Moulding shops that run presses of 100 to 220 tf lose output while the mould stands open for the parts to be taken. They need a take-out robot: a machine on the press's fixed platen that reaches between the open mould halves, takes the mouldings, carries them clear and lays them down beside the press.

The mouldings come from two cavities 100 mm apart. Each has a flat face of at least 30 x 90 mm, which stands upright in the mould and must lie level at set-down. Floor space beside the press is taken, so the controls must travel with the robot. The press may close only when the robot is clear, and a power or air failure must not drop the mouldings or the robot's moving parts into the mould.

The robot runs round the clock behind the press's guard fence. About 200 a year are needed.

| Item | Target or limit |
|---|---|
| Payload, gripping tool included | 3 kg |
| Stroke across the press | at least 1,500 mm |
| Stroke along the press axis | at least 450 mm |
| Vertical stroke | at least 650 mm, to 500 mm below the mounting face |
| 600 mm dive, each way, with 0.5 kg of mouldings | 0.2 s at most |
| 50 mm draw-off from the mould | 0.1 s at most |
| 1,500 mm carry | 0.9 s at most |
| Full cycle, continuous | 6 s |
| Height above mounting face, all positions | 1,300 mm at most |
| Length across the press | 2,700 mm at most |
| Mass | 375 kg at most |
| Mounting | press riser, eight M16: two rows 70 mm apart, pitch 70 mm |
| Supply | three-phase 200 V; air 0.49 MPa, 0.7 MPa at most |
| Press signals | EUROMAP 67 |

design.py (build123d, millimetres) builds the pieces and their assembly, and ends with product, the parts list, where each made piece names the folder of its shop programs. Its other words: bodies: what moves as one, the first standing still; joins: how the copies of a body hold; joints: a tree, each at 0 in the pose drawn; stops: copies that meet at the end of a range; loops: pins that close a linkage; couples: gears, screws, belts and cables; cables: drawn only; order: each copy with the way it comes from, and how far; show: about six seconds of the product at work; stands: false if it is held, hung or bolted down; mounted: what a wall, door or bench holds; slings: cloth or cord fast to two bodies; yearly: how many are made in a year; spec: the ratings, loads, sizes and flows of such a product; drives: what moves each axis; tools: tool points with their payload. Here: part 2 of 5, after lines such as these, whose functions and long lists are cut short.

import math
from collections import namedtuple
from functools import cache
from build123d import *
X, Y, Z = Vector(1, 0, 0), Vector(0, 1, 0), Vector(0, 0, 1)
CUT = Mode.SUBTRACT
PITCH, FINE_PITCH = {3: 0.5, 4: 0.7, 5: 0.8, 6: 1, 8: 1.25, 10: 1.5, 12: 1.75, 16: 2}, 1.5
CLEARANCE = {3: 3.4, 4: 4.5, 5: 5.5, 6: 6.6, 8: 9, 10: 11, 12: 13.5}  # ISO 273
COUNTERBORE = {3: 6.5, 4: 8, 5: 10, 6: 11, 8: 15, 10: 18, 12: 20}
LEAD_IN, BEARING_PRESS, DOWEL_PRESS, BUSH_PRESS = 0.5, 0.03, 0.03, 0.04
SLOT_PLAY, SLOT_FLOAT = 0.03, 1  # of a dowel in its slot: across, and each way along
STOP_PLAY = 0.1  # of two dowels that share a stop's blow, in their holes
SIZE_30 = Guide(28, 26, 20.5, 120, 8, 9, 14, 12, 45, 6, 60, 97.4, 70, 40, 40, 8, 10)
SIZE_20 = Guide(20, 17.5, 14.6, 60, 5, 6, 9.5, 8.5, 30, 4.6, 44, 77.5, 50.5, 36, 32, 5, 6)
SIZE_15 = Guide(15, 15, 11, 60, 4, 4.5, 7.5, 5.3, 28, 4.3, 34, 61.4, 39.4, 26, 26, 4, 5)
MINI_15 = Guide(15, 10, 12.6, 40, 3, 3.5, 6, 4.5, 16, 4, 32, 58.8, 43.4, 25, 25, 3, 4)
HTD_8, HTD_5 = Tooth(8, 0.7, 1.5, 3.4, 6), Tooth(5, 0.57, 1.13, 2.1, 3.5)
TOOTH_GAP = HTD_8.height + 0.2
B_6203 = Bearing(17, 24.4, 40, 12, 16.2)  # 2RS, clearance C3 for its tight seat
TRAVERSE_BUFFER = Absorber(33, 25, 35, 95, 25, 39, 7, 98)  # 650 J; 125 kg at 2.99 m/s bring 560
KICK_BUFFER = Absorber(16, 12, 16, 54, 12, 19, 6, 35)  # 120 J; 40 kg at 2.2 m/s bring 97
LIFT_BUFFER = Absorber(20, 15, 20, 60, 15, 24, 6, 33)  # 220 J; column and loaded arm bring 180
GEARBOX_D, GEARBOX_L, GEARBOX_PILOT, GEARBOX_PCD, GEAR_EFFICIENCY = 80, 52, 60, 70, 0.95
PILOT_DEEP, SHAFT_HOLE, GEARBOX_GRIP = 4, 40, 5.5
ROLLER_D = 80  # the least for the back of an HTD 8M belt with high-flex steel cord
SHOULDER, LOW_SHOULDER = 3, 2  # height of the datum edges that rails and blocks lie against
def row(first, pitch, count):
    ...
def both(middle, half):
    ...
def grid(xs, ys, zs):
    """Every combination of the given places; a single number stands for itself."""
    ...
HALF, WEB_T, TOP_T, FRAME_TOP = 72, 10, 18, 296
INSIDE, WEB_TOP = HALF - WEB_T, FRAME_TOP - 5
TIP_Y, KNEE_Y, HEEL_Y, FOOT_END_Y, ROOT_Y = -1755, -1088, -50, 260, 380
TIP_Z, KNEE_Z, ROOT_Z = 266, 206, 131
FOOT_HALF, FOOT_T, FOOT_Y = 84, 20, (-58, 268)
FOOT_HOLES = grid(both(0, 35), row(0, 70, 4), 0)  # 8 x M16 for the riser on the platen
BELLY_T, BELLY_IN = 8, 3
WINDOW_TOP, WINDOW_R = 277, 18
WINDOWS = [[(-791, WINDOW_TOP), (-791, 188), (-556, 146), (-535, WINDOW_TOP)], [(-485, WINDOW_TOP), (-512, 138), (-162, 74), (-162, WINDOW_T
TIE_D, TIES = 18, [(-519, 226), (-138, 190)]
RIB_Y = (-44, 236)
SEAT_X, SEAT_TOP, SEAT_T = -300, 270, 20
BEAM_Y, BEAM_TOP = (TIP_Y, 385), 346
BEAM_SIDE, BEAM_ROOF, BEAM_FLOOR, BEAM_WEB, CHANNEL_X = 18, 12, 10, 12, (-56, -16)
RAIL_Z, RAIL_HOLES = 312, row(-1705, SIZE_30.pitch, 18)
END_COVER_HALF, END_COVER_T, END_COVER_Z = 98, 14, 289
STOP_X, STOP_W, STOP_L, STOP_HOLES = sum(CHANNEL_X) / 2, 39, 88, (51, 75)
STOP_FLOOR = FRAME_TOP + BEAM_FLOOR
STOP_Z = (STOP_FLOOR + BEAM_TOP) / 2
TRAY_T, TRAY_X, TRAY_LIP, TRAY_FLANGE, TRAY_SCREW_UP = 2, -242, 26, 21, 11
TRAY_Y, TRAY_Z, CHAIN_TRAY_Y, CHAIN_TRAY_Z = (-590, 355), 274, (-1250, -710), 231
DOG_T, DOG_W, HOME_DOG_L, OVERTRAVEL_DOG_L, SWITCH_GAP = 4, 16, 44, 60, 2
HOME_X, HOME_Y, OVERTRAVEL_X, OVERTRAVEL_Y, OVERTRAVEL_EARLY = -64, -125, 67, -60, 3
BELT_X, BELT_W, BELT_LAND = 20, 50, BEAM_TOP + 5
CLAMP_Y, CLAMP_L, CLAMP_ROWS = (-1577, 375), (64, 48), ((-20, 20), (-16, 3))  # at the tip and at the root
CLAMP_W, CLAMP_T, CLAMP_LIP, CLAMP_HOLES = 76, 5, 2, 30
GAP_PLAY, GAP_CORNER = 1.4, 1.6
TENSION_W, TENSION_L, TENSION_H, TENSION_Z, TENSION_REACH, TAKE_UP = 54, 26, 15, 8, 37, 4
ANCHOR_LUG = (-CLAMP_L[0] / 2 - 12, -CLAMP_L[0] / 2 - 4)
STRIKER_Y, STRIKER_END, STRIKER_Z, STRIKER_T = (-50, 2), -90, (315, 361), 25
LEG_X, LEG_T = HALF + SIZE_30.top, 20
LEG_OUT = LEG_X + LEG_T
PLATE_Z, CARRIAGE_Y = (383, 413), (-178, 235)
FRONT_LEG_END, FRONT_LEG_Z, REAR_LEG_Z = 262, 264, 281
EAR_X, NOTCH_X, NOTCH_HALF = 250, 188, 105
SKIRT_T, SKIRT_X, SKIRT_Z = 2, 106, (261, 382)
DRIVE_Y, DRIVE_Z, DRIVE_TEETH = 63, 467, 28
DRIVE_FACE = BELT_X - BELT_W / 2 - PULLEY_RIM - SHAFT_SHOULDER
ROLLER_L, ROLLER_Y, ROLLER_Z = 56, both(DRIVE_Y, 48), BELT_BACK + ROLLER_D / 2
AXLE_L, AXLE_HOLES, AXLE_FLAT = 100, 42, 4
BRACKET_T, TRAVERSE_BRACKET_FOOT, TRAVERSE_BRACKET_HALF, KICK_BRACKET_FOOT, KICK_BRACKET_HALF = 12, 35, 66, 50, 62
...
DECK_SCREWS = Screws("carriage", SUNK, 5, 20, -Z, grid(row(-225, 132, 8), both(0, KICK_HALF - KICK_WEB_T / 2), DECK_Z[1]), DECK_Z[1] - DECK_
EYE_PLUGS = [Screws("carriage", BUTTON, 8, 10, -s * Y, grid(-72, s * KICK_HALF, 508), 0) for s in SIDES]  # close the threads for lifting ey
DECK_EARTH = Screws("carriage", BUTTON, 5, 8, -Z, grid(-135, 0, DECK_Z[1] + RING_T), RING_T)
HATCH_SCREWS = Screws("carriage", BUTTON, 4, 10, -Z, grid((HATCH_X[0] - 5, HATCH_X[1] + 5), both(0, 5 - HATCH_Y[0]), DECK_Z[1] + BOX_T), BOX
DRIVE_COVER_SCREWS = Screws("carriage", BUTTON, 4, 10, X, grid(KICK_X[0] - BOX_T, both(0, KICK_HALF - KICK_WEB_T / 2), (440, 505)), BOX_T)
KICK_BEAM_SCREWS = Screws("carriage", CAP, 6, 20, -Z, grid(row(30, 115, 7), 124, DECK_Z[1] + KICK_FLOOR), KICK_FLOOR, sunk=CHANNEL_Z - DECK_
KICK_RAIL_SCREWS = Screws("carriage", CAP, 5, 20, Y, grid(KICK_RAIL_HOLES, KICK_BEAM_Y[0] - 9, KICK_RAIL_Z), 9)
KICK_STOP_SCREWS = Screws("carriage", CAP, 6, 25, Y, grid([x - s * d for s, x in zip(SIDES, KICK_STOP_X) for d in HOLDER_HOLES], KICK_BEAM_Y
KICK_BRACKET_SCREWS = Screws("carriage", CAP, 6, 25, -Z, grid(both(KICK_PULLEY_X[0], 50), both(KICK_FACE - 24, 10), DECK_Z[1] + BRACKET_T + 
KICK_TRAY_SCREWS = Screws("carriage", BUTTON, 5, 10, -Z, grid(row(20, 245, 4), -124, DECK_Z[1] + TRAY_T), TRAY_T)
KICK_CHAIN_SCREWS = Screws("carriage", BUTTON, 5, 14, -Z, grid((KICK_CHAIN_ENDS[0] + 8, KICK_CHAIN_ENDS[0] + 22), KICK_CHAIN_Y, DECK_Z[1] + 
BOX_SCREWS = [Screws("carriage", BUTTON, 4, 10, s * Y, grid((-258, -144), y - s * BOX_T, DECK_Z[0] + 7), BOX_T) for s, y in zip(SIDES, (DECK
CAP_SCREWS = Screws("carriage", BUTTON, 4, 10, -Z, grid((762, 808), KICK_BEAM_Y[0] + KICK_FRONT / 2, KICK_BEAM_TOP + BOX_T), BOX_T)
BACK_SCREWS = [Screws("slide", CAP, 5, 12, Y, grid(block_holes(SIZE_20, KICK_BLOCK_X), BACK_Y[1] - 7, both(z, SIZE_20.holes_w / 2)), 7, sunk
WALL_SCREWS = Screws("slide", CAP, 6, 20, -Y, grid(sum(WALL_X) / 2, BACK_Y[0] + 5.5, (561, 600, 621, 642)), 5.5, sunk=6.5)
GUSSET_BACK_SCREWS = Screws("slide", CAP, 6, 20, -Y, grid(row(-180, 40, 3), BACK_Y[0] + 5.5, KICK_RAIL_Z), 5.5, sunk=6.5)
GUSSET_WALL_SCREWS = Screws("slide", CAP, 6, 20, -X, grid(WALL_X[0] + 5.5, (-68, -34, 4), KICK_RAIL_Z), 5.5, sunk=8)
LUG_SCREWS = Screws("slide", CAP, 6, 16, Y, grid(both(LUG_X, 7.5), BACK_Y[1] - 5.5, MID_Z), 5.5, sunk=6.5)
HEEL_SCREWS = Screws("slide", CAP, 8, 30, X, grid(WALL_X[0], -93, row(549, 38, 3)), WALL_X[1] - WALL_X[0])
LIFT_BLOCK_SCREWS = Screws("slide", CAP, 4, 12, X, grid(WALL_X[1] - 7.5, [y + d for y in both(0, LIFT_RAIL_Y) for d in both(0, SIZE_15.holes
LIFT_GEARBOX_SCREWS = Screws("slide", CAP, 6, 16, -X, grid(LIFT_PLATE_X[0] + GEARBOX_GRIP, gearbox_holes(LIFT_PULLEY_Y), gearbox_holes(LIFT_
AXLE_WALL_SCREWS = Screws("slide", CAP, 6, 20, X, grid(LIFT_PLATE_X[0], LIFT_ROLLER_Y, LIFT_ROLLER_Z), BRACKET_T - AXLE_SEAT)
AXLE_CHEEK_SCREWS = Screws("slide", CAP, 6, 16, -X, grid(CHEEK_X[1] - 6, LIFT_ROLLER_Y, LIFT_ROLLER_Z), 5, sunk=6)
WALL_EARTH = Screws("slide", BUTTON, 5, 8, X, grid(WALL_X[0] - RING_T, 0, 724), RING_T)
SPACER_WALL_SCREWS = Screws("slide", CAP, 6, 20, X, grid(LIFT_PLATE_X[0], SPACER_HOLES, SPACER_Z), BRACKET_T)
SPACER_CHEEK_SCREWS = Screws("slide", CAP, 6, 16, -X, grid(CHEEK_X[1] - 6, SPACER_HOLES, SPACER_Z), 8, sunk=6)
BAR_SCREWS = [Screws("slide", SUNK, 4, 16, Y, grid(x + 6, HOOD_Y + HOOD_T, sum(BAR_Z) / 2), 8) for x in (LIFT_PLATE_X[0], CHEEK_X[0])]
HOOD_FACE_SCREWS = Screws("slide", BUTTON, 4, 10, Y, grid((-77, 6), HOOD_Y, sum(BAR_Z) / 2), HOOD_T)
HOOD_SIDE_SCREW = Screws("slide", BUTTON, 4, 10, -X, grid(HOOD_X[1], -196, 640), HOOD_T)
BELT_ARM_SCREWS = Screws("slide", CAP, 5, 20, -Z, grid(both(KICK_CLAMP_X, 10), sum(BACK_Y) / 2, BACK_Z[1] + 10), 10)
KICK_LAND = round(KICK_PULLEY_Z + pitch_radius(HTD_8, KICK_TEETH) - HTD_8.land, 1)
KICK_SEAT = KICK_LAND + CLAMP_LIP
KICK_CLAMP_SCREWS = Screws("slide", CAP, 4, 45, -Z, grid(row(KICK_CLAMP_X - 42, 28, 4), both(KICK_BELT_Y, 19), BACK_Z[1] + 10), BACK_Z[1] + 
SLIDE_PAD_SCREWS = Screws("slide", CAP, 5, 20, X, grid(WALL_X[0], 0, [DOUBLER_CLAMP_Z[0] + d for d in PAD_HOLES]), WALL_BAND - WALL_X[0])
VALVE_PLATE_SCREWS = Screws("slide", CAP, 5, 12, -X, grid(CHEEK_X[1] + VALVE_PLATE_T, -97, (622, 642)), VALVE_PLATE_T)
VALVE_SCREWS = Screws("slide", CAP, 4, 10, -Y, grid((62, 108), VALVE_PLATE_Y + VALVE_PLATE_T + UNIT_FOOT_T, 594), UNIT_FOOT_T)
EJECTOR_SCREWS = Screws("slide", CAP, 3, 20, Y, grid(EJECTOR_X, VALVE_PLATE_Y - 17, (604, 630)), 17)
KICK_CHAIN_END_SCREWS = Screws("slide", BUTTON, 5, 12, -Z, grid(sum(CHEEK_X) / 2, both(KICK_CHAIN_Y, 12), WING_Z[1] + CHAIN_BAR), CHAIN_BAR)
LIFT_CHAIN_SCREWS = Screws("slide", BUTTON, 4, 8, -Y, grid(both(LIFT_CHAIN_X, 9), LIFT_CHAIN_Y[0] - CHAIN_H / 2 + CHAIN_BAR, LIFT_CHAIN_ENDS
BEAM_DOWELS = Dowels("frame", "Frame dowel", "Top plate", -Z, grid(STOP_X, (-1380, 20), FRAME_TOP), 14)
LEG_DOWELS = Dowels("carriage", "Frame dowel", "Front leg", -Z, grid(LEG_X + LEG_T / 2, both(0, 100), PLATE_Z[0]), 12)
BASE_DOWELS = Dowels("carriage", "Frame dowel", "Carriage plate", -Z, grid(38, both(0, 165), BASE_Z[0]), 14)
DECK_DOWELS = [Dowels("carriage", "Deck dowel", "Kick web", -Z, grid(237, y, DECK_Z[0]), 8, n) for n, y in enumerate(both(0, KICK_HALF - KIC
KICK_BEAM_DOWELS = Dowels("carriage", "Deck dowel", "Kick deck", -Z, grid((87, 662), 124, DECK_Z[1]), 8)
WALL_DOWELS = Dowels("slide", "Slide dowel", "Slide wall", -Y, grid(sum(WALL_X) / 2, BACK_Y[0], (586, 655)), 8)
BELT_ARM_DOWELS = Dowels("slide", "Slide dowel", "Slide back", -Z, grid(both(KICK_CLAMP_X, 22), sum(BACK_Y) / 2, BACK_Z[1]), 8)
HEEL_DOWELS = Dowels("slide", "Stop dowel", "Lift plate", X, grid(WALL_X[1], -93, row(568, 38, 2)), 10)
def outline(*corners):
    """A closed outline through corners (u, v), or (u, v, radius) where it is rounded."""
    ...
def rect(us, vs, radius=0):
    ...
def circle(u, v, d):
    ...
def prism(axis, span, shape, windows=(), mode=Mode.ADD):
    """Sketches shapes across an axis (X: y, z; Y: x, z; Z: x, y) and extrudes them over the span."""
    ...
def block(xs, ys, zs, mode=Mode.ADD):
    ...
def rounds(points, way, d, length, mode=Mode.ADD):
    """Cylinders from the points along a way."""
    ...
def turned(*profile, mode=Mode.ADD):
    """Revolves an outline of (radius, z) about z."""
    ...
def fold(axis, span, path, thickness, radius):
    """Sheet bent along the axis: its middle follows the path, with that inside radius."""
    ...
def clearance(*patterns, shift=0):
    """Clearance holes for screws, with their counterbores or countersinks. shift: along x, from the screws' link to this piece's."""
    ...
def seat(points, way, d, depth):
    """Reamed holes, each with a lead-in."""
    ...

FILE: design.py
def press_seats(*patterns, through=0):
    for dowels in patterns:
        seat(dowels.points, dowels.way, dowels.d - DOWEL_PRESS, through or dowels.pressed + 1)


def slip_seats(*patterns, through=0):
    for dowels in patterns:
        seat(dowels.points, -dowels.way, dowels.d + STOP_PLAY, through or dowels.length - dowels.pressed + 1)


def dowel_slot(*pair):
    """The mouth of the slot for a pair's second dowel: z points into the piece, x at the first dowel."""
    first, second = [p for dowels in pair for p in dowels.points]
    return Plane(second, first - second, -pair[0].way)


def hole_and_slot(*pair, through=0):
    """A reamed hole for the first dowel; the second lies in a milled slot, which takes up what their distance strays."""
    dowels = pair[0]
    width, depth = dowels.d + SLOT_PLAY, through or dowels.length - dowels.pressed + 1
    seat(dowels.points[:1], -dowels.way, dowels.d, depth)
    for across, deep, slope in ((width, depth, 0), (width + 2 * LEAD_IN, LEAD_IN, 45)):
        with BuildSketch(dowel_slot(*pair)) as sketch:
            SlotCenterToCenter(2 * SLOT_FLOAT, across)
        extrude(sketch.sketch, amount=deep, taper=slope, mode=CUT)


def pilot(point, way):
    """The bore that centres a gearbox, H8, with a lead-in, and the hole for its shaft."""
    rounds([point], way, GEARBOX_PILOT, PILOT_DEEP, CUT)
    rounds([point], way, SHAFT_HOLE, BRACKET_T, CUT)
    add(Solid.make_cone(GEARBOX_PILOT / 2 + 0.3, GEARBOX_PILOT / 2, 0.3, Plane(Vector(point), z_dir=way)), mode=CUT)


def tap(points, way, d, depth, through=False, pitch=None):
    pitch = pitch or PITCH[d]
    rounds(points, way, d, depth, CUT)
    if not through:
        rounds(points, way, round(d - pitch + 0.001, 1), depth + math.ceil(2 * pitch), CUT)


def screwed_in(absorber):
    """How far a shock absorber's body goes into its holder."""
    return absorber.nose + absorber.body - absorber.reach


def tapped(*patterns, through=0, shift=0):
    """Tapped holes for screws: through a wall of that thickness, or blind."""
    for screws in patterns:
        depth = through or math.ceil(screws.length - screws.grip + 1.5 * PITCH[screws.d])
        tap([p + X * shift + screws.way * screws.grip for p in screws.points], screws.way, screws.d, depth, through)


def grooves(tooth, span, land, deep):
    """The tooth gaps of a belt clamp, as pairs of spans (along, depth)."""
    middles = row(span[0] + tooth.pitch / 2, tooth.pitch, round((span[1] - span[0]) / tooth.pitch))
    return [(both(m, tooth.groove / 2), (land, land + deep * (tooth.height + 0.2))) for m in middles]


class Route:
    """The middle line of a belt or chain round wheels (u, v, radius; negative: clockwise; 0: an end)."""

    def __init__(self, *wheels, closed=False):
        self.legs, runs = [], []
        for (u, v, r), (u2, v2, r2) in zip(wheels, wheels[1:] + wheels[:closed]):
            far = math.hypot(u2 - u, v2 - v)
            heading = math.atan2(v2 - v, u2 - u) - math.asin((r2 - r) / far)
            runs.append((Vector(u + r * math.sin(heading), v - r * math.cos(heading)), heading, math.sqrt(far**2 - (r2 - r) ** 2), r2))
        for k, (start, heading, length, r) in enumerate(runs):
            self.legs.append((start, heading, length, 0))
            if r:
                sweep = ((runs[(k + 1) % len(runs)][1] - heading) * math.copysign(1, r)) % math.tau
                self.legs.append((start + Vector(math.cos(heading), math.sin(heading)) * length, heading, abs(r) * sweep, r))
        self.marks = [sum(leg[2] for leg in self.legs[:k]) for k in range(len(self.legs) + 1)]
        self.length = self.marks[-1]

    def leg(self, s):
        return max([0] + [k for k in range(len(self.legs)) if self.marks[k] <= s])

    def at(self, s, left=0):
        start, heading, _, r = self.legs[self.leg(s)]
        s -= self.marks[self.leg(s)]
        end = heading + (s / r if r else 0)
        step = Vector(math.sin(end) - math.sin(heading), math.cos(heading) - math.cos(end)) * r if r else Vector(math.cos(heading), math.sin(heading)) * s
        return start + step + Vector(-math.sin(end), math.cos(end)) * left

    def side(self, left, s0, s1):
        marks = [s0, *(m for m in self.marks if s0 + 0.01 < m < s1 - 0.01), s1]
        return [Edge.make_three_point_arc(self.at(a, left), self.at((a + b) / 2, left), self.at(b, left)) if self.legs[self.leg((a + b) / 2)][3] else Edge.make_line(self.at(a, left), self.at(b, left)) for a, b in zip(marks, marks[1:])]

    def band(self, lefts, s0, s1):
        ends = [Edge.make_line(self.at(s, lefts[0]), self.at(s, lefts[1])) for s in (s0, s1)]
        return Wire([*self.side(lefts[0], s0, s1), ends[1], *self.side(lefts[1], s0, s1), ends[0]])


def toothed_side(route, tooth, s0, count, seats):
    """The teeth of a belt, on the route's left. Round a pulley they have 0.5 of play, but at the seats where they bear."""
    half = [(0.15, 1), (0.29, 0.65), (0.32, 0)]
    spots = [(m + along * tooth.pitch, deep) for m in row(s0 + tooth.pitch / 2, tooth.pitch, count) for along, deep in [(-a, d) for a, d in half[::-1]] + half]
    wrapped = lambda s: any(route.legs[route.leg((s + k * tooth.pitch) % route.length)][3] > 0 for k in (-2, 0, 2))
    loose = lambda s: wrapped(s) and all(abs(s - seat) > tooth.pitch / 4 for seat in seats)
    return [route.at(s, tooth.land + deep * tooth.height - 0.5 * loose(s)) for s, deep in spots]


def open_belt(route, tooth, s0, count):
    s1 = s0 + count * tooth.pitch
    points = [route.at(s0, -tooth.back), route.at(s0, tooth.land), *toothed_side(route, tooth, s0, count, [route.length / 2]), route.at(s1, tooth.land), route.at(s1, -tooth.back)]
    return Wire([*route.side(-tooth.back, s0, s1), *Wire.make_polygon(points, close=False).edges()])


def endless_belt(route, tooth):
    inside = toothed_side(route, tooth, 0, round(route.length / tooth.pitch), [0, route.marks[1], route.length])
    return Wire(route.side(-tooth.back, 0, route.length)), [Wire.make_polygon(inside)]


def belt_loop(route, roller_r):
    """The part of an open belt that leaves the run at one roller, wraps the pulley and comes back at the other."""
    count = 2 * int((route.length / 2 - route.marks[1] - 0.55 * roller_r) / HTD_8.pitch)
    return open_belt(route, HTD_8, (route.length - count * HTD_8.pitch) / 2, count)


# ---- Traverse frame: laser-cut plate, welded in a jig and stress-relieved; foot and top are then milled flat and parallel


WEB_EDGE = [(TIP_Y, WEB_TOP), (TIP_Y, TIP_Z + 1, 22), (KNEE_Y, KNEE_Z), (HEEL_Y, FOOT_T), (FOOT_END_Y, FOOT_T), (ROOT_Y, ROOT_Z), (ROOT_Y, WEB_TOP)]


def web(xs):
    prism(X, xs, outline(*WEB_EDGE), [outline(*[(*p, WINDOW_R) for p in window]) for window in WINDOWS])


def make_front_web():
    with BuildPart() as part:
        web((INSIDE, HALF))
        tapped(BOND_SCREW, through=WEB_T)
    return part.part


def make_rear_web():
    with BuildPart() as part:
        web((-HALF, -INSIDE))
        tapped(TRAY_SCREWS, CHAIN_TRAY_SCREWS, through=WEB_T)
    return part.part


def make_top_plate():
    """Stands proud of the webs, which leaves a corner for each fillet weld."""
    with BuildPart() as part:
        block(both(0, INSIDE), BEAM_Y, (FRAME_TOP - TOP_T, FRAME_TOP))
        tapped(BEAM_SCREWS, CHANNEL_SCREWS, STOP_SCREWS, through=TOP_T)
        press_seats(BEAM_DOWELS, through=TOP_T)
    return part.part


def make_belly_plate():
    lift = BELLY_IN + BELLY_T / 2
    with BuildPart() as part:
        fold(X, both(0, INSIDE), [(TIP_Y + 14, TIP_Z + lift), (KNEE_Y, KNEE_Z + lift), (RIB_Y[0] - 0.8, FOOT_T + lift - 1)], BELLY_T, 2 * BELLY_T)
    return part.part


def make_root_plate():
    low, high = Vector(FOOT_END_Y, FOOT_T), Vector(ROOT_Y, ROOT_Z)
    along = (high - low).normalized()
    inward = Z.cross(along) * (BELLY_IN + BELLY_T / 2)
    with BuildPart() as part:
        fold(X, both(0, INSIDE), [low + inward - along * BELLY_IN, high + inward + along * 2], BELLY_T, 0)
    return part.part


def make_pedestal_rib():
    with BuildPart() as part:
        prism(Y, (0, WEB_T), rect(both(0, INSIDE), (FOOT_T, FRAME_TOP - TOP_T)))
    return part.part


def make_tie():
    with BuildPart() as part:
        Cylinder(TIE_D / 2, 2 * INSIDE)
    return part.part


def make_foot_plate():
    with BuildPart() as part:
        prism(Z, (0, FOOT_T), rect(both(0, FOOT_HALF), FOOT_Y, 6))
        tap(FOOT_HOLES, Z, 16, FOOT_T, True)
    return part.part


def make_cabinet_seat():
    with BuildPart() as part:
        prism(Y, (ROOT_Y, ROOT_Y + SEAT_T), rect((SEAT_X, HALF), (ROOT_Z, SEAT_TOP), 6))
        tapped(CABINET_SCREWS, through=SEAT_T)
        rounds([Vector(p.X, CABINET_Y[0], p.Z) for p in UNIT_SCREWS.points if p.X > SEAT_X and p.Z < SEAT_TOP], -Y, 7, SEAT_T, CUT)  # room for the tips of the cabinet's screws
    return part.part


# ---- Traverse beam and what is screwed to it


def traverse_beam_section():
    """A shoulder over each rail; the open channel takes the stops and the carriage's striker."""
    shoulder, (near, far) = RAIL_Z + SIZE_30.width / 2, CHANNEL_X
    side = [(HALF, FRAME_TOP, 1), (HALF, shoulder), (HALF + SHOULDER, shoulder), (HALF + SHOULDER, BEAM_TOP, 1)]
    channel = [(far, BEAM_TOP, 1), (far, STOP_FLOOR, 0.5), (near, STOP_FLOOR, 0.5), (near, BEAM_TOP, 1)]
    return outline(*side, *channel, *[(-x, *rest) for x, *rest in side[::-1]]), [rect((far + BEAM_WEB, HALF - BEAM_SIDE), (STOP_FLOOR, BEAM_TOP - BEAM_ROOF), 1)]


def make_traverse_beam():
    with BuildPart() as part:
        prism(Y, BEAM_Y, *traverse_beam_section())
        clearance(BEAM_SCREWS, CHANNEL_SCREWS)
        rounds([(p.X, p.Y, FRAME_TOP) for p in STOP_SCREWS.points], Z, CLEARANCE[STOP_SCREWS.d], BEAM_FLOOR, CUT)
        hole_and_slot(BEAM_DOWELS, through=BEAM_FLOOR)
        tapped(*RAIL_SCREWS, through=BEAM_SIDE)
        tapped(TENSION_BLOCK_SCREWS[0], through=BEAM_ROOF)
        tapped(*CLAMP_SCREWS, *END_COVER_SCREWS, DOG_SCREWS, *OVERTRAVEL_SCREWS)
    return part.part


def make_end_cover():
    screws = END_COVER_SCREWS[0]
    holes = grid([p.X for p in screws.points], RAIL_Z, 0)
    with BuildPart() as part:
        prism(Z, (0, END_COVER_T), rect(both(0, END_COVER_HALF), (END_COVER_Z, BEAM_TOP - 1), 4))
        rounds(holes, Z, CLEARANCE[screws.d], END_COVER_T, CUT)
        rounds([p + Z * screws.grip for p in holes], Z, COUNTERBORE[screws.d], screws.sunk, CUT)
    return part.part


def make_traverse_stop():  # lies in the beam's channel, bolted through it to the steel frame
    half, holes = BEAM_TOP - STOP_Z, grid(0, [-d for d in STOP_HOLES], BEAM_TOP - STOP_Z)
    with BuildPart() as part:
        block(both(0, STOP_W / 2), (-STOP_L, 0), both(0, half))
        tap([(0, 0, 0)], -Y, TRAVERSE_BUFFER.thread, screwed_in(TRAVERSE_BUFFER) + 2, pitch=FINE_PITCH)
        rounds(holes, -Z, CLEARANCE[STOP_SCREWS.d], 2 * half, CUT)
        rounds(holes, -Z, COUNTERBORE[STOP_SCREWS.d], STOP_SCREWS.sunk, CUT)
    return part.part


def tray(span, floor, screws):
    middle, inner = floor + TRAY_T / 2, -HALF - TRAY_T / 2
    fold(Y, span, [(TRAY_X, floor + TRAY_LIP), (TRAY_X, middle), (inner, middle), (inner, floor + TRAY_FLANGE)], TRAY_T, TRAY_T)
    clearance(screws)
    rounds([(TRAY_X - TRAY_T, p.Y, p.Z) for p in screws.points], X, 6.5, 2 * TRAY_T, CUT)  # for the hex key


def make_traverse_tray():  # carries the cables from the cabinet
    with BuildPart() as part:
        tray(TRAY_Y, TRAY_Z, TRAY_SCREWS)
        rounds([(p.X, p.Y, TRAY_Z) for p in CHAIN_MOVING_SCREWS.points], Z, 10.5, TRAY_T, CUT)  # for the driver
    return part.part


def make_chain_tray():  # carries the chain's lower run, which is self-supporting beyond it
    with BuildPart() as part:
        tray(CHAIN_TRAY_Y, CHAIN_TRAY_Z, CHAIN_TRAY_SCREWS)
        clearance(CHAIN_FIXED_SCREWS)
    return part.part


def toothed_plate(length):  # the tooth gaps are pockets, so that a rib along each side carries the belt's pull and seats the clamp
    land = BELT_LAND - BEAM_TOP
    block(both(0, CLAMP_W / 2), both(0, length / 2), (0, land))
    prism(Z, (land - TOOTH_GAP, land), [rect(both(0, (BELT_W + GAP_PLAY) / 2), along, GAP_CORNER) for along, _ in grooves(HTD_8, both(0, length / 2), land, -1)], mode=CUT)


def make_belt_anchor():
    """Toothed for the traverse belt; its slots let the tension screw draw it along before the clamp is tightened."""
    r = CLEARANCE[6] / 2
    with BuildPart() as part:
        toothed_plate(CLAMP_L[0])
        block(both(0, CLAMP_W / 2), (ANCHOR_LUG[0], -CLAMP_L[0] / 2), (0, BELT_LAND - BEAM_TOP))
        block(both(0, CLAMP_W / 2), ANCHOR_LUG, (0, TENSION_H))
        prism(Z, (0, BELT_LAND - BEAM_TOP), [rect(both(x, r), both(y, r + TAKE_UP), r) for x in both(0, CLAMP_HOLES) for y in CLAMP_ROWS[0]], mode=CUT)
        tap([(0, ANCHOR_LUG[0], TENSION_Z)], Y, 6, ANCHOR_LUG[1] - ANCHOR_LUG[0], True)
    return part.part


def make_root_anchor():  # the belt's fixed end
    with BuildPart() as part:
        toothed_plate(CLAMP_L[1])
        rounds(grid(both(0, CLAMP_HOLES), CLAMP_ROWS[1], 0), Z, CLEARANCE[6], BELT_LAND - BEAM_TOP, CUT)
    return part.part


def belt_clamp(length, rows):
    with BuildPart() as part:
        prism(Z, (-CLAMP_LIP, CLAMP_T), rect(both(0, CLAMP_W / 2), both(0, length / 2), 3))
        block(both(0, BELT_W / 2 + 0.1), both(0, length / 2), (-CLAMP_LIP, 0), CUT)  # two lips guide the belt, and seat on the anchor once it is squeezed
        with Locations(grid(both(0, CLAMP_HOLES), rows, CLAMP_T)):
            CounterSinkHole(CLEARANCE[6] / 2, 1.12 * 6, counter_sink_angle=90)
    return part.part


def make_belt_clamp():
    return belt_clamp(CLAMP_L[0], CLAMP_ROWS[0])


def make_root_clamp():
    return belt_clamp(CLAMP_L[1], CLAMP_ROWS[1])


def make_tension_block():
    """Its screw draws the traverse belt's anchor, or the kick drive's bracket, and holds it there."""
    with BuildPart() as part:
        block(both(0, TENSION_W / 2), (0, TENSION_L), (0, TENSION_H))
        rounds(TENSION_HOLES, -Z, CLEARANCE[6], TENSION_H, CUT)
        rounds(TENSION_HOLES, Z, COUNTERBORE[6], TENSION_H, CUT)
        rounds([(0, 0, TENSION_Z)], Y, CLEARANCE[6], TENSION_L, CUT)
    return part.part


def dog(length, screws):
    x, y, top = (screws.points[0] + screws.points[1]) / 2
    with BuildPart() as part:
        prism(Z, (BEAM_TOP, top), rect(both(x, DOG_W / 2), both(y, length / 2), 2))
        clearance(screws)
    return part.part


def make_home_dog():
    return dog(HOME_DOG_L, DOG_SCREWS)


def make_overtravel_dog():  # under its switch from just before the shock absorber to the end of its stroke
    return dog(OVERTRAVEL_DOG_L, OVERTRAVEL_SCREWS[0])


# ---- Traverse carriage


def make_carriage_plate():
    (near, far), axle_top = CARRIAGE_Y, ROLLER_Z + AXLE_FLAT
    with BuildPart() as part:
        edge = outline((-LEG_OUT, near, 4), (EAR_X, near, 10), (EAR_X, -NOTCH_HALF, 10), (NOTCH_X, -NOTCH_HALF, 25), (NOTCH_X, NOTCH_HALF, 25), (EAR_X, NOTCH_HALF, 10), (EAR_X, -near, 10), (LEG_OUT + 2, -near, 15), (LEG_OUT + 2, far, 4), (HALF, far, 4), (HALF, -near, 15), (-LEG_OUT, -near, 4))
        prism(Z, PLATE_Z, edge, [rect(both(BELT_X, ROLLER_L / 2 + 6), (ROLLER_Y[0] - ROLLER_D / 2 - 3, ROLLER_Y[1] + ROLLER_D / 2 + 3), 11)])  # window for the rollers
        prism(Z, (PLATE_Z[0], axle_top), [rect(both(BELT_X, AXLE_L / 2 + 8), both(y, 9), 6.5) for y in ROLLER_Y], mode=CUT)  # seats of their axles
        clearance(*PLATE_SCREWS, STRIKER_SCREWS)
        tapped(BASE_SCREWS, through=PLATE_Z[1] - PLATE_Z[0])
        tapped(AXLE_SCREWS, through=PLATE_Z[1] - axle_top)
        tapped(MANIFOLD_SCREWS)
        press_seats(BASE_DOWELS)
        hole_and_slot(LEG_DOWELS)
        tap([(HOME_X, HOME_Y, PLATE_Z[0]), (OVERTRAVEL_X, OVERTRAVEL_Y, PLATE_Z[0])], Z, 12, PLATE_Z[1] - PLATE_Z[0], True)  # M12 x 1 for the switches
    return part.part


def make_traverse_striker():  # meets the shock absorbers
    (near, far), (low, neck), top = STRIKER_Y, STRIKER_Z, PLATE_Z[0]
    with BuildPart() as part:
        prism(X, both(STOP_X, STRIKER_T / 2), outline((STRIKER_END, top), (STRIKER_END, neck, 2), (near, neck, 9), (near, low), (far, low), (far, top)))
        tapped(STRIKER_SCREWS)
    return part.part


def leg(side, span, bottom):
    """Its ledge rests on the ball blocks."""
    ledge = RAIL_Z + SIZE_30.block_w / 2
    prism(Y, span, outline(*[(side * x, z) for x, z in ((LEG_OUT, bottom), (LEG_X, bottom), (LEG_X, ledge), (LEG_X - SHOULDER, ledge), (LEG_X - SHOULDER, PLATE_Z[0]), (LEG_OUT, PLATE_Z[0]))]))


def make_front_leg():
    with BuildPart() as part:
        leg(1, (CARRIAGE_Y[0], FRONT_LEG_END), FRONT_LEG_Z)
        clearance(LEG_SCREWS[0])
        tapped(PLATE_SCREWS[0], *SKIRT_SCREWS)
        press_seats(LEG_DOWELS)
    return part.part


def make_rear_leg():
    with BuildPart() as part:
        leg(-1, both(0, -CARRIAGE_Y[0]), REAR_LEG_Z)
        clearance(LEG_SCREWS[1])
        tapped(PLATE_SCREWS[1])
    return part.part


def make_carriage_skirt():
    near, far, face = CARRIAGE_Y[0] - SKIRT_T / 2, FRONT_LEG_END + SKIRT_T / 2, LEG_OUT + 1.5 * SKIRT_T
    with BuildPart() as part:
        fold(Z, SKIRT_Z, [(SKIRT_X, near), (face, near), (face, far), (SKIRT_X, far)], SKIRT_T, SKIRT_T)
        clearance(*SKIRT_SCREWS)
    return part.part


def roller(d, length, bearing):
    """A smooth belt roller with a bearing seat in each end."""
    fit, end, shoulder, bore = (bearing.outside - BEARING_PRESS) / 2, length / 2, length / 2 - bearing.width, bearing.outside / 2 - 2.5
    half = [(bore, shoulder), (fit, shoulder), (fit, end - LEAD_IN), (fit + LEAD_IN, end), (d / 2 - 0.5, end), (d / 2, end - 0.5)]
    turned(*half, *[(r, -z) for r, z in half[::-1]])


def grooved_pin(d, length, groove_d, groove_w, groove_at, longer=0):
    """A pin with a circlip groove at each side, groove_at from its origin. longer: what its upper end has more."""
    half = lambda end: [(d / 2, groove_at), (groove_d / 2, groove_at), (groove_d / 2, groove_at + groove_w), (d / 2, groove_at + groove_w), (d / 2, end - 0.5), (d / 2 - 0.5, end), (0, end)]
    turned(*half(length / 2 + longer), *[(r, -z) for r, z in half(length / 2)[::-1]])


def make_traverse_roller():
    with BuildPart() as part:
        roller(ROLLER_D, ROLLER_L, B_6203)
    return part.part


def make_traverse_axle():
    with BuildPart() as part:
        grooved_pin(B_6203.bore - 0.01, AXLE_L, B_6203.groove, 1.1, ROLLER_L / 2)
        prism(Y, both(0, 10), [rect((s * AXLE_FLAT, s * 12), (e * (ROLLER_L / 2 + 5), e * AXLE_L), 1) for s in SIDES for e in SIDES], mode=CUT)
        rounds(grid(-AXLE_FLAT, 0, both(0, AXLE_HOLES)), X, CLEARANCE[6], 2 * AXLE_FLAT, CUT)
    return part.part


def drive_bracket_section(height, foot):
    """An extruded angle; the gearbox's face is z = 0 and its axis lies at that height over the foot, which points back, away from the belt."""
    return outline((-height, -foot, 1), (BRACKET_T - height, -foot, 1), (BRACKET_T - height, 0, 3), (46, 0, 1), (46, BRACKET_T, 1), (-height, BRACKET_T, 1))


def drive_bracket(height, foot, half):
    prism(Y, both(0, half), drive_bracket_section(height, foot))
    pilot((0, 0, 0), Z)
    rounds(GEARBOX_TAPS, Z, CLEARANCE[6], BRACKET_T, CUT)
    rounds([p + Z * GEARBOX_GRIP for p in GEARBOX_TAPS], Z, COUNTERBORE[6], BRACKET_T, CUT)


def make_traverse_bracket():
    height = DRIVE_Z - BASE_Z[1]
    with BuildPart() as part:
        drive_bracket(height, TRAVERSE_BRACKET_FOOT, TRAVERSE_BRACKET_HALF)
        prism(X, (-height, BRACKET_T + 3 - height), rect(both(0, 33), (-TRAVERSE_BRACKET_FOOT - 10, 0), 6), mode=CUT)  # the gearbox lies in the foot
        rounds([(-height, p.Y - DRIVE_Y, p.X - DRIVE_FACE) for p in TRAVERSE_BRACKET_SCREWS.points], X, CLEARANCE[8], BRACKET_T, CUT)
    return part.part


# ---- Kick frame: laser-cut plate, welded, stress-relieved and milled on its two seats, under a bright deck


CABLE_WELL = rect((-238, -142), (-92, -25), 12)


def make_kick_base():
    flange, rear = -CARRIAGE_Y[0], KICK_HALF + 7
    half = [(KICK_X[0], rear, 4), (-150, rear), (-130, flange), (EAR_X, flange, 8), (EAR_X, NOTCH_HALF), (NOTCH_X, NOTCH_HALF, 25)]
    with BuildPart() as part:
        rollers = rect((DRIVE_FACE + BRACKET_T, BELT_X + ROLLER_L / 2 + 3), (ROLLER_Y[0] - ROLLER_D / 2 + 1, ROLLER_Y[1] + ROLLER_D / 2 - 1), 4)
        openings = [CABLE_WELL, rollers, circle(HOME_X, HOME_Y, 18), circle(OVERTRAVEL_X, OVERTRAVEL_Y, 18)]
        prism(Z, BASE_Z, outline(*half, *[(x, -y, *r) for x, y, *r in half[::-1]]), openings)
        prism(Z, BASE_Z, rect((KICK_X[0] - 10, DRIVE_FACE - TRAVERSE_BRACKET_FOOT), both(DRIVE_Y, 54), 5), mode=CUT)  # the traverse motor comes out to the rear
        clearance(BASE_SCREWS)
        hole_and_slot(BASE_DOWELS, through=BASE_Z[1] - BASE_Z[0])
        tapped(TRAVERSE_BRACKET_SCREWS, CHAIN_MOVING_SCREWS, through=BASE_Z[1] - BASE_Z[0])
    return part.part


def make_kick_web():
    with BuildPart() as part:
        edge = outline((KICK_X[0], BASE_Z[1]), (EAR_X, BASE_Z[1]), (TAPER_END_X, KICK_TIP_Z), (KICK_X[1], KICK_TIP_Z), (KICK_X[1], DECK_Z[0]), (KICK_X[0], DECK_Z[0]))
        prism(Y, both(0, KICK_WEB_T / 2), edge, [outline(*KICK_WINDOW)])
        tap([(p.X, 0, DECK_Z[0]) for p in DECK_SCREWS.points[::2]], -Z, 5, 10)
        tap([(KICK_X[0], 0, p.Z) for p in DRIVE_COVER_SCREWS.points[:2]], X, 4, 10)
        tap([(p.X, -KICK_WEB_T / 2, p.Z) for p in EYE_PLUGS[0].points], Y, 8, KICK_WEB_T, True)
        seat([(p.X, 0, p.Z) for p in DECK_DOWELS[0].points], -Z, DECK_DOWELS[0].d - DOWEL_PRESS, DECK_DOWELS[0].pressed + 1)
    return part.part


TAPER = math.degrees(math.atan2(KICK_TIP_Z - BASE_Z[1], TAPER_END_X - EAR_X))


def make_kick_flange():
    """The strip under each web's slope."""
    with BuildPart() as part:
        block((1, round((TAPER_END_X - EAR_X) / math.cos(math.radians(TAPER))) - 2), both(0, (KICK_HALF - NOTCH_HALF) / 2), (-STRIP_T, 0))
    return part.part


def make_kick_tip():
    with BuildPart() as part:
        edge = outline((TAPER_END_X, -KICK_HALF), (KICK_X[1], -KICK_HALF), (KICK_X[1], KICK_HALF), (TAPER_END_X, KICK_HALF), (TAPER_END_X, WELL_FAR + 20), (WELL_END, WELL_FAR - 6, 5), (WELL_END, -NOTCH_HALF + 12, 5), (TAPER_END_X, -NOTCH_HALF))
        prism(Z, (KICK_TIP_Z - STRIP_T, KICK_TIP_Z), edge)
    return part.part


def make_kick_rib():
    with BuildPart() as part:
        prism(X, (KICK_RIB_X, KICK_RIB_X + KICK_RIB_T), rect(both(0, KICK_INSIDE), (BASE_Z[1], DECK_Z[0])), [rect((s * 20, s * 110), (BASE_Z[1] + 24, DECK_Z[0] - 24), 15) for s in SIDES])
    return part.part

def make_kick_deck():
    with BuildPart() as part:
        prism(Z, DECK_Z, rect(KICK_X, (DECK_NEAR, DECK_FAR)), [rect((NOTCH_X, WELL_END), (-NOTCH_HALF, WELL_FAR), 12), CABLE_WELL, rect(HATCH_X, HATCH_Y, 12)])
        clearance(DECK_SCREWS)
        tapped(KICK_BEAM_SCREWS, KICK_BRACKET_SCREWS, TENSION_BLOCK_SCREWS[1], KICK_TRAY_SCREWS, HATCH_SCREWS, DECK_EARTH, through=DECK_Z[1] - DECK_Z[0])
        tapped(*BOX_SCREWS)
        hole_and_slot(*DECK_DOWELS, through=DECK_Z[1] - DECK_Z[0])
        press_seats(KICK_BEAM_DOWELS, through=DECK_Z[1] - DECK_Z[0])
        tap([p - Z * STANDOFF_H for p in BOARD_POSTS[1]], -Z, 3, 8)
    return part.part


def make_deck_hatch():  # over the traverse pulley's taper bush
    with BuildPart() as part:
        prism(Z, (DECK_Z[1], DECK_Z[1] + BOX_T), rect(*[(low - HATCH_LAP, high + HATCH_LAP) for low, high in (HATCH_X, HATCH_Y)], 6))
        clearance(HATCH_SCREWS)
    return part.part


def make_drive_cover():  # closes the kick frame behind the traverse motor
    with BuildPart() as part:
        vents = [rect(both(y, VENT_SIZE[0] / 2), (440, 500), 2) for y in row(-112, 16, 15)]
        prism(X, (KICK_X[0] - BOX_T, KICK_X[0]), rect(both(0, KICK_HALF), (BASE_Z[0], DECK_Z[0] - 1), 3), vents)
        clearance(DRIVE_COVER_SCREWS)
    return part.part


def kick_beam_section():
    """Each rail lies against a ridge."""
    face, front, back = KICK_BEAM_Y[0], KICK_BEAM_Y[0] + KICK_FRONT, KICK_BEAM_Y[1] - KICK_WALL
    corners = [(face, DECK_Z[1]), (KICK_BEAM_Y[1], DECK_Z[1]), (KICK_BEAM_Y[1], KICK_BEAM_TOP), (back, KICK_BEAM_TOP), (back, CHANNEL_Z), (front, CHANNEL_Z), (front, KICK_BEAM_TOP), (face, KICK_BEAM_TOP)]
    tops = (KICK_RAIL_Z[1] - SIZE_20.width / 2, KICK_RAIL_Z[0] + SIZE_20.width / 2 + KICK_RIDGE)
    ridges = [p for z in tops for p in ((face, z), (face - SHOULDER, z), (face - SHOULDER, z - KICK_RIDGE), (face, z - KICK_RIDGE))]
    return outline(*[(*p, 1) for p in corners], *ridges), [rect((front, back), (DECK_Z[1] + KICK_FLOOR, CHANNEL_Z - KICK_WALL), 2)]  # belt channel and hollow


def make_kick_beam():
    with BuildPart() as part:
        prism(X, KICK_BEAM_X, *kick_beam_section())
        prism(Z, (CHANNEL_Z - KICK_WALL - 3, CHANNEL_Z + 2), rect((KICK_PULLEY_X[1] - 38, KICK_BEAM_X[1] + 10), (KICK_BEAM_Y[0] + KICK_FRONT, KICK_BEAM_Y[1] - KICK_WALL), 6), mode=CUT)  # room for the idler
        seat([(KICK_PULLEY_X[1], KICK_BEAM_Y[0], KICK_PULLEY_Z)], Y, KICK_AXLE_D, KICK_BEAM_Y[1] - KICK_BEAM_Y[0])
        clearance(KICK_BEAM_SCREWS)
        hole_and_slot(KICK_BEAM_DOWELS, through=KICK_FLOOR)
        tapped(KICK_RAIL_SCREWS, KICK_STOP_SCREWS, through=KICK_FRONT)
        tapped(CAP_SCREWS)
    return part.part


def make_kick_bracket():  # slotted to tension the belt
    height, r = KICK_PULLEY_Z - DECK_Z[1], CLEARANCE[6] / 2
    with BuildPart() as part:
        drive_bracket(height, KICK_BRACKET_FOOT, KICK_BRACKET_HALF)
        prism(X, (-height, BRACKET_T - height), [rect(both(p.X - KICK_PULLEY_X[0], r + TAKE_UP), both(p.Y - KICK_FACE, r), r) for p in KICK_BRACKET_SCREWS.points], mode=CUT)
        tap([(TENSION_Z - height, -KICK_BRACKET_HALF, BRACKET_T / 2)], Y, 6, 10 + TAKE_UP)
    return part.part


def make_kick_axle():
    width = KICK_BEAM_Y[1] - KICK_BEAM_Y[0]
    with BuildPart() as part:
        grooved_pin(KICK_AXLE_D - 0.03, width + 8, KICK_AXLE_GROOVE, 1.1, width / 2 + KICK_AXLE_PLAY)
    return part.part


def make_stop_block():  # holds a shock absorber between the kick rails
    holes = grid(HOLDER_HOLES, 0, 0)
    with BuildPart() as part:
        block((0, HOLDER_L), both(0, HOLDER_W / 2), (0, HOLDER_W))
        rounds(holes, Z, CLEARANCE[6], HOLDER_W, CUT)
        rounds([p + Z * KICK_STOP_SCREWS.grip for p in holes], Z, COUNTERBORE[6], HOLDER_W, CUT)
        tap([(0, 0, HOLDER_W / 2)], X, KICK_BUFFER.thread, screwed_in(KICK_BUFFER) + 1, pitch=FINE_PITCH)
    return part.part


def make_kick_tray():
    middle, lip = DECK_Z[1] + TRAY_T / 2, KICK_TRAY_Y[0] + TRAY_T / 2
    with BuildPart() as part:
        fold(X, KICK_TRAY_X, [(lip, DECK_Z[1] + KICK_TRAY_LIP), (lip, middle), (KICK_TRAY_Y[1], middle)], TRAY_T, TRAY_T)
        clearance(KICK_TRAY_SCREWS, KICK_CHAIN_SCREWS)
    return part.part


def make_box_shell():
    near, far, front = DECK_NEAR - BOX_T / 2, DECK_FAR + BOX_T / 2, BOX_X[1] - BOX_T / 2
    with BuildPart() as part:
        fold(Z, (BOX_Z[0], BOX_Z[1] - BOX_T), [(BOX_X[0], near), (front, near), (front, far), (BOX_X[0], far)], BOX_T, BOX_R)
        block((BOX_X[1] - BOX_R - BOX_T - 4, BOX_X[1]), (near - BOX_T, far + BOX_T), (BOX_Z[0], DECK_Z[1] + 0.5), CUT)  # the front stands on the deck
        prism(Y, both(near, BOX_T), [rect(both(x, VENT_SIZE[0] / 2), both(z, VENT_SIZE[1] / 2), 2) for x in VENT_X for z in VENT_Z], mode=CUT)
        prism(X, both(front, BOX_T), [rect(NOTCH_Y, (BOX_Z[0], NOTCH_TOP), NOTCH_R), rect(both(KICK_BELT_Y - 2, 18.5), (BOX_Z[0], KICK_BEAM_TOP), 3)], mode=CUT)  # cables and belt leave here
        clearance(*BOX_SCREWS)
    return part.part


def make_box_lid():
    back, top = BOX_X[0] - BOX_T / 2, BOX_Z[1] - BOX_T / 2
    sides = (DECK_NEAR - BOX_T, DECK_FAR + BOX_T)
    with BuildPart() as part:
        fold(Y, sides, [(back, BOX_Z[0]), (back, top), (BOX_X[1], top)], BOX_T, BOX_T)
        prism(Z, BOX_Z, outline((back - BOX_T, sides[0]), (BOX_X[1], sides[0], BOX_R + BOX_T), (BOX_X[1], sides[1], BOX_R + BOX_T), (back - BOX_T, sides[1])), mode=Mode.INTERSECT)
        prism(X, both(back, BOX_T), [rect(both(y, VENT_SIZE[0] / 2), (660, 720), 2) for y in row(-99, 30, 8)], mode=CUT)  # outlet for warm air
    return part.part


def make_kick_end_cover():
    near, far, end = CAP_Y[0] + BOX_T / 2, CAP_Y[1] - BOX_T / 2, CAP_X[1] - BOX_T / 2
    with BuildPart() as part:
        fold(Z, (DECK_Z[1] + 1, KICK_BEAM_TOP), [(CAP_X[0], near), (end, near), (end, far), (CAP_X[0], far)], BOX_T, CAP_R)
    return part.part


def make_kick_end_lid():
    with BuildPart() as part:
        prism(Z, (KICK_BEAM_TOP, KICK_BEAM_TOP + BOX_T), outline((CAP_X[0], CAP_Y[0]), *[(CAP_X[1], y, CAP_R + BOX_T) for y in CAP_Y], (CAP_X[0], CAP_Y[1])))
        clearance(CAP_SCREWS)
    return part.part


# ---- Kick slide


def make_slide_back():  # its ledge hangs on the upper ball blocks
    ledge = KICK_RAIL_Z[1] + SIZE_20.block_w / 2
    with BuildPart() as part:
        block(BACK_X, BACK_Y, BACK_Z)
        block(BACK_X, (BACK_Y[1], BACK_Y[1] + SHOULDER), (ledge, BACK_Z[1]))
        clearance(*BACK_SCREWS, WALL_SCREWS, GUSSET_BACK_SCREWS, LUG_SCREWS)
        tapped(BELT_ARM_SCREWS)
        press_seats(BELT_ARM_DOWELS)
        hole_and_slot(WALL_DOWELS)
    return part.part


def make_kick_striker():
    with BuildPart() as part:
        block(both(LUG_X, LUG_L / 2), (BACK_Y[1], KICK_BEAM_Y[0] - SHOULDER), both(MID_Z, HOLDER_W / 2))
        tapped(LUG_SCREWS)
    return part.part


def make_slide_wall():  # the far lift blocks lie against its raised band
    (low, top), (ear_y, ear_z), band, step = WALL_Z, WALL_EAR, LIFT_RAIL_Y - SIZE_15.block_w / 2, HEEL_TOP + 14
    with BuildPart() as part:
        prism(X, WALL_X, outline((BACK_Y[0], low), (BACK_Y[0], ear_z, 9), (ear_y, ear_z, 3), (ear_y, top, 5), (-COLUMN_HALF, top, 5), (-COLUMN_HALF, step, 9), (LIFT_HEEL_Y[0], step, 5), (LIFT_HEEL_Y[0], low)))
        block((WALL_X[1], WALL_BAND), (0.5 - band, band), WALL_Z)
        clearance(LIFT_BLOCK_SCREWS, GUSSET_WALL_SCREWS, HEEL_SCREWS, SLIDE_PAD_SCREWS)
        tap([(WALL_X[0], UP_SWITCH_Y, UP_SWITCH_Z[0])], X, 8, WALL_X[1] - WALL_X[0], True)  # M8 x 1 for an arm-up switch
        tapped(WALL_SCREWS)
        tapped(WALL_EARTH, through=WALL_BAND - WALL_X[0])
        press_seats(WALL_DOWELS)
        slip_seats(HEEL_DOWELS, through=WALL_X[1] - WALL_X[0])
    return part.part


def make_slide_gusset():  # one in line with each kick rail; the pair takes the arm's pitching moment
    x, y = GUSSET_END
    with BuildPart() as part:
        prism(Z, both(0, GUSSET_T / 2), outline((WALL_X[0], BACK_Y[0]), (x, BACK_Y[0]), (x, BACK_Y[0] - 22, 5), (WALL_X[0] - 24, y, 5), (WALL_X[0], y)))
        for screws in (GUSSET_BACK_SCREWS, GUSSET_WALL_SCREWS):
            tap([Vector(p.X, p.Y, 0) + screws.way * screws.grip for p in screws.points[::2]], screws.way, screws.d, 16)
    return part.part


def wing():
    """The outline that lift plate and cheek share: it clears the kick chain and dips round the lower axle."""
    return [(WING_Y[0], WING_Z[1]), (WING_Y[0], WING_Z[0]), (LOBE_Y[0], WING_Z[0], 12), (LOBE_Y[1], LOBE_Z, 12)]


def make_lift_plate():  # carries the lift drive; its heel holds both shock absorbers
    (near, far), low = LIFT_HEEL_Y, WALL_Z[0]
    with BuildPart() as part:
        prism(X, LIFT_PLATE_X, outline(*wing(), (near, LOBE_Z, 9), (near, low), (far, low), (far, HEEL_TOP), (WING_Y[1], HEEL_TOP, 9), (WING_Y[1], WING_Z[1], 5)))
        block((WALL_X[1], LIFT_PLATE_X[0]), LIFT_HEEL_Y, (low, HEEL_TOP))
        block((LIFT_PLATE_X[1], BOSS_X), (BOSS_Y, far), (low, HEEL_TOP))
        pilot((LIFT_PLATE_X[0], LIFT_PULLEY_Y, LIFT_PULLEY_Z), X)
        clearance(LIFT_GEARBOX_SCREWS, AXLE_WALL_SCREWS, SPACER_WALL_SCREWS)
        rounds(grid(LIFT_PLATE_X[1], LIFT_ROLLER_Y, LIFT_ROLLER_Z), -X, B_6203.bore, AXLE_SEAT, CUT)  # reamed
        for s, z in zip(SIDES, (low, HEEL_TOP)):
            tap([(LIFT_STOP_X, LIFT_STOP_Y, z)], s * Z, LIFT_BUFFER.thread, screwed_in(LIFT_BUFFER) + 1, pitch=FINE_PITCH)
        tapped(HEEL_SCREWS, through=LIFT_PLATE_X[1] - WALL_X[1])
        tapped(BAR_SCREWS[0])
        press_seats(HEEL_DOWELS)
    return part.part


def make_lift_cheek():
    with BuildPart() as part:
        prism(X, CHEEK_X, outline(*wing(), (CHEEK_END, LOBE_Z, 5), (CHEEK_END, WING_Z[1], 5)))
        clearance(AXLE_CHEEK_SCREWS, SPACER_CHEEK_SCREWS)
        rounds(grid(CHEEK_X[0], LIFT_ROLLER_Y, LIFT_ROLLER_Z), X, B_6203.bore, AXLE_SEAT, CUT)  # reamed
        tapped(BAR_SCREWS[1], KICK_CHAIN_END_SCREWS)
        tapped(HOOD_SIDE_SCREW, VALVE_PLATE_SCREWS, through=CHEEK_X[1] - CHEEK_X[0])
    return part.part


def make_lift_spacer():  # two of them close lift plate and cheek to a box
    with BuildPart() as part:
        block((LIFT_PLATE_X[1], CHEEK_X[0]), SPACER_Y, both(0, SPACER_T / 2))
        for s, x in zip(SIDES, (LIFT_PLATE_X[1], CHEEK_X[0])):
            tap(grid(x, SPACER_HOLES, 0), s * X, 6, 10)
    return part.part


def make_hood_bar():  # carries the hood
    with BuildPart() as part:
        block(BAR_X, (HOOD_Y + HOOD_T, WING_Y[0]), BAR_Z)
        clearance(*BAR_SCREWS)
        tapped(HOOD_FACE_SCREWS, through=8)
    return part.part


def make_lift_roller():
    with BuildPart() as part:
        roller(ROLLER_D, LIFT_ROLLER_L, B_6203)
    return part.part


def make_lift_axle():
    short, long = LIFT_BELT_X - LIFT_PLATE_X[1] + AXLE_SEAT, CHEEK_X[0] + AXLE_SEAT - LIFT_BELT_X
    with BuildPart() as part:
        grooved_pin(B_6203.bore - 0.01, 2 * short, B_6203.groove, 1.1, LIFT_ROLLER_L / 2, long - short)
        for s, end in zip(SIDES, (long, short)):
            tap([(0, 0, s * end)], -s * Z, 6, 12.5)
    return part.part


def make_belt_arm():
    """Reaches from the slide over the kick beam and down onto the clamp's ribs, where it squeezes the belt's back by 0.2."""
    low, top = KICK_SEAT, BACK_Z[1] + 10
    near, far = both(KICK_BELT_Y, 23.5)
    with BuildPart() as part:
        prism(X, both(KICK_CLAMP_X, KICK_CLAMP_HALF), outline((BACK_Y[0], BACK_Z[1]), (near, BACK_Z[1]), (near, low), (far, low), (far, top), (BACK_Y[0], top)))
        clearance(BELT_ARM_SCREWS, KICK_CLAMP_SCREWS)
        hole_and_slot(BELT_ARM_DOWELS, through=top - BACK_Z[1])
    return part.part


def make_kick_clamp():  # seven teeth of each end of the belt; a rib along each side seats on the belt arm and passes the pull to it
    along, across, low = both(KICK_CLAMP_X, KICK_CLAMP_HALF), both(KICK_BELT_Y, (KICK_BELT_W + GAP_PLAY) / 2), KICK_LAND - 10
    with BuildPart() as part:
        block(along, both(KICK_BELT_Y, 23.5), (low, KICK_SEAT))
        block(along, across, (KICK_LAND, KICK_SEAT), CUT)
        prism(Z, (KICK_LAND - TOOTH_GAP, KICK_LAND), [rect(gap, across, GAP_CORNER) for gap, _ in grooves(HTD_8, along, KICK_LAND, -1)], mode=CUT)
        tapped(KICK_CLAMP_SCREWS, through=KICK_SEAT - low)
    return part.part


def make_hood():
    """The red cover of the lift drive: a slotted face with three flanges."""
    (left, right), (low, top), (run, drop), t = HOOD_X, HOOD_Z, HOOD_CORNER, HOOD_T
    bend, face, depth = 2 * t, HOOD_Y + t / 2, HOOD_DEPTH
    slope = Vector(run, 0, drop).normalized()
    out, start = Vector(-slope.Z, 0, slope.X), Vector(left, 0, top - drop)
    a, b = start - out * bend + slope * 6, start - out * bend + slope * (math.hypot(run, drop) - 3)
    with BuildPart() as corner:
        fold(X, (24, math.hypot(run, drop) - 3), [(face, -bend - 1), (face, -t / 2), (depth, -t / 2)], t, t)  # the motor's cables leave under it
    with BuildPart() as part:
        slots = [rect(both(x, HOOD_SLOT_W / 2), HOOD_SLOT_Z, HOOD_SLOT_W / 2) for x in HOOD_SLOT_X]
        prism(Y, (HOOD_Y, HOOD_Y + t), outline((left, low, 3), (right - bend, low), (right - bend, top - bend), (left + run + 2, top - bend), (b.X, b.Z), (a.X, a.Z), (left, top - drop - 4)), slots)
        fold(X, (left + run + 2, right - bend - 1), [(face, top - bend - 1), (face, top - t / 2), (depth, top - t / 2)], t, t)
        add(place(start, out, slope) * corner.part)
        for span, end in (((low, WING_Z[1] - 4), VALVE_PLATE_Y - 5), ((KICK_CHAIN_Z[1] + CHAIN_H / 2 + 4, top - bend - 1), depth)):  # the kick chain enters between them
            fold(Z, span, [(right - bend - 1, face), (right - t / 2, face), (right - t / 2, end)], t, t)
        clearance(HOOD_FACE_SCREWS, HOOD_SIDE_SCREW)
    return part.part


def make_valve_plate():
    t, low, top = VALVE_PLATE_T, 586, 672
    x, y = CHEEK_X[1] + t / 2, VALVE_PLATE_Y + t / 2
    with BuildPart() as part:
        fold(Z, (low, top), [(x, CHEEK_END - 2), (x, y), (116, y)], t, t)
        prism(Y, both(y, t), rect((74, 98), (low - 10, 655), 4), mode=CUT)
        block((CHEEK_X[1], 62), (VALVE_PLATE_Y, CHEEK_END), (654, top), CUT)
        clearance(VALVE_PLATE_SCREWS)
        tapped(VALVE_SCREWS, EJECTOR_SCREWS, LIFT_CHAIN_SCREWS, through=t)
    return part.part


# ---- Column


def column_section():
    """An open channel: the lift rails lie against a band on its back, the arm's far blocks against a shoulder in its floor."""
    (back, front), band, (inner, outer) = COLUMN_X, LIFT_RAIL_Y - SIZE_15.width / 2, both(ARM_RAIL_Y, MINI_15.block_w / 2)
    step = FLOOR_X + LOW_SHOULDER
    half = lambda shoulder: [(back - LOW_SHOULDER, band), (back, band), (back, COLUMN_HALF, 2), (front, COLUMN_HALF), (front, COLUMN_INSIDE), (step, COLUMN_INSIDE), (step, shoulder), (FLOOR_X, shoulder), (FLOOR_X, inner), (FLOOR_X - LOW_SHOULDER, inner)]
    return outline(*half(outer), *[(x, -y, *r) for x, y, *r in half(outer + 0.5)[::-1]]), []
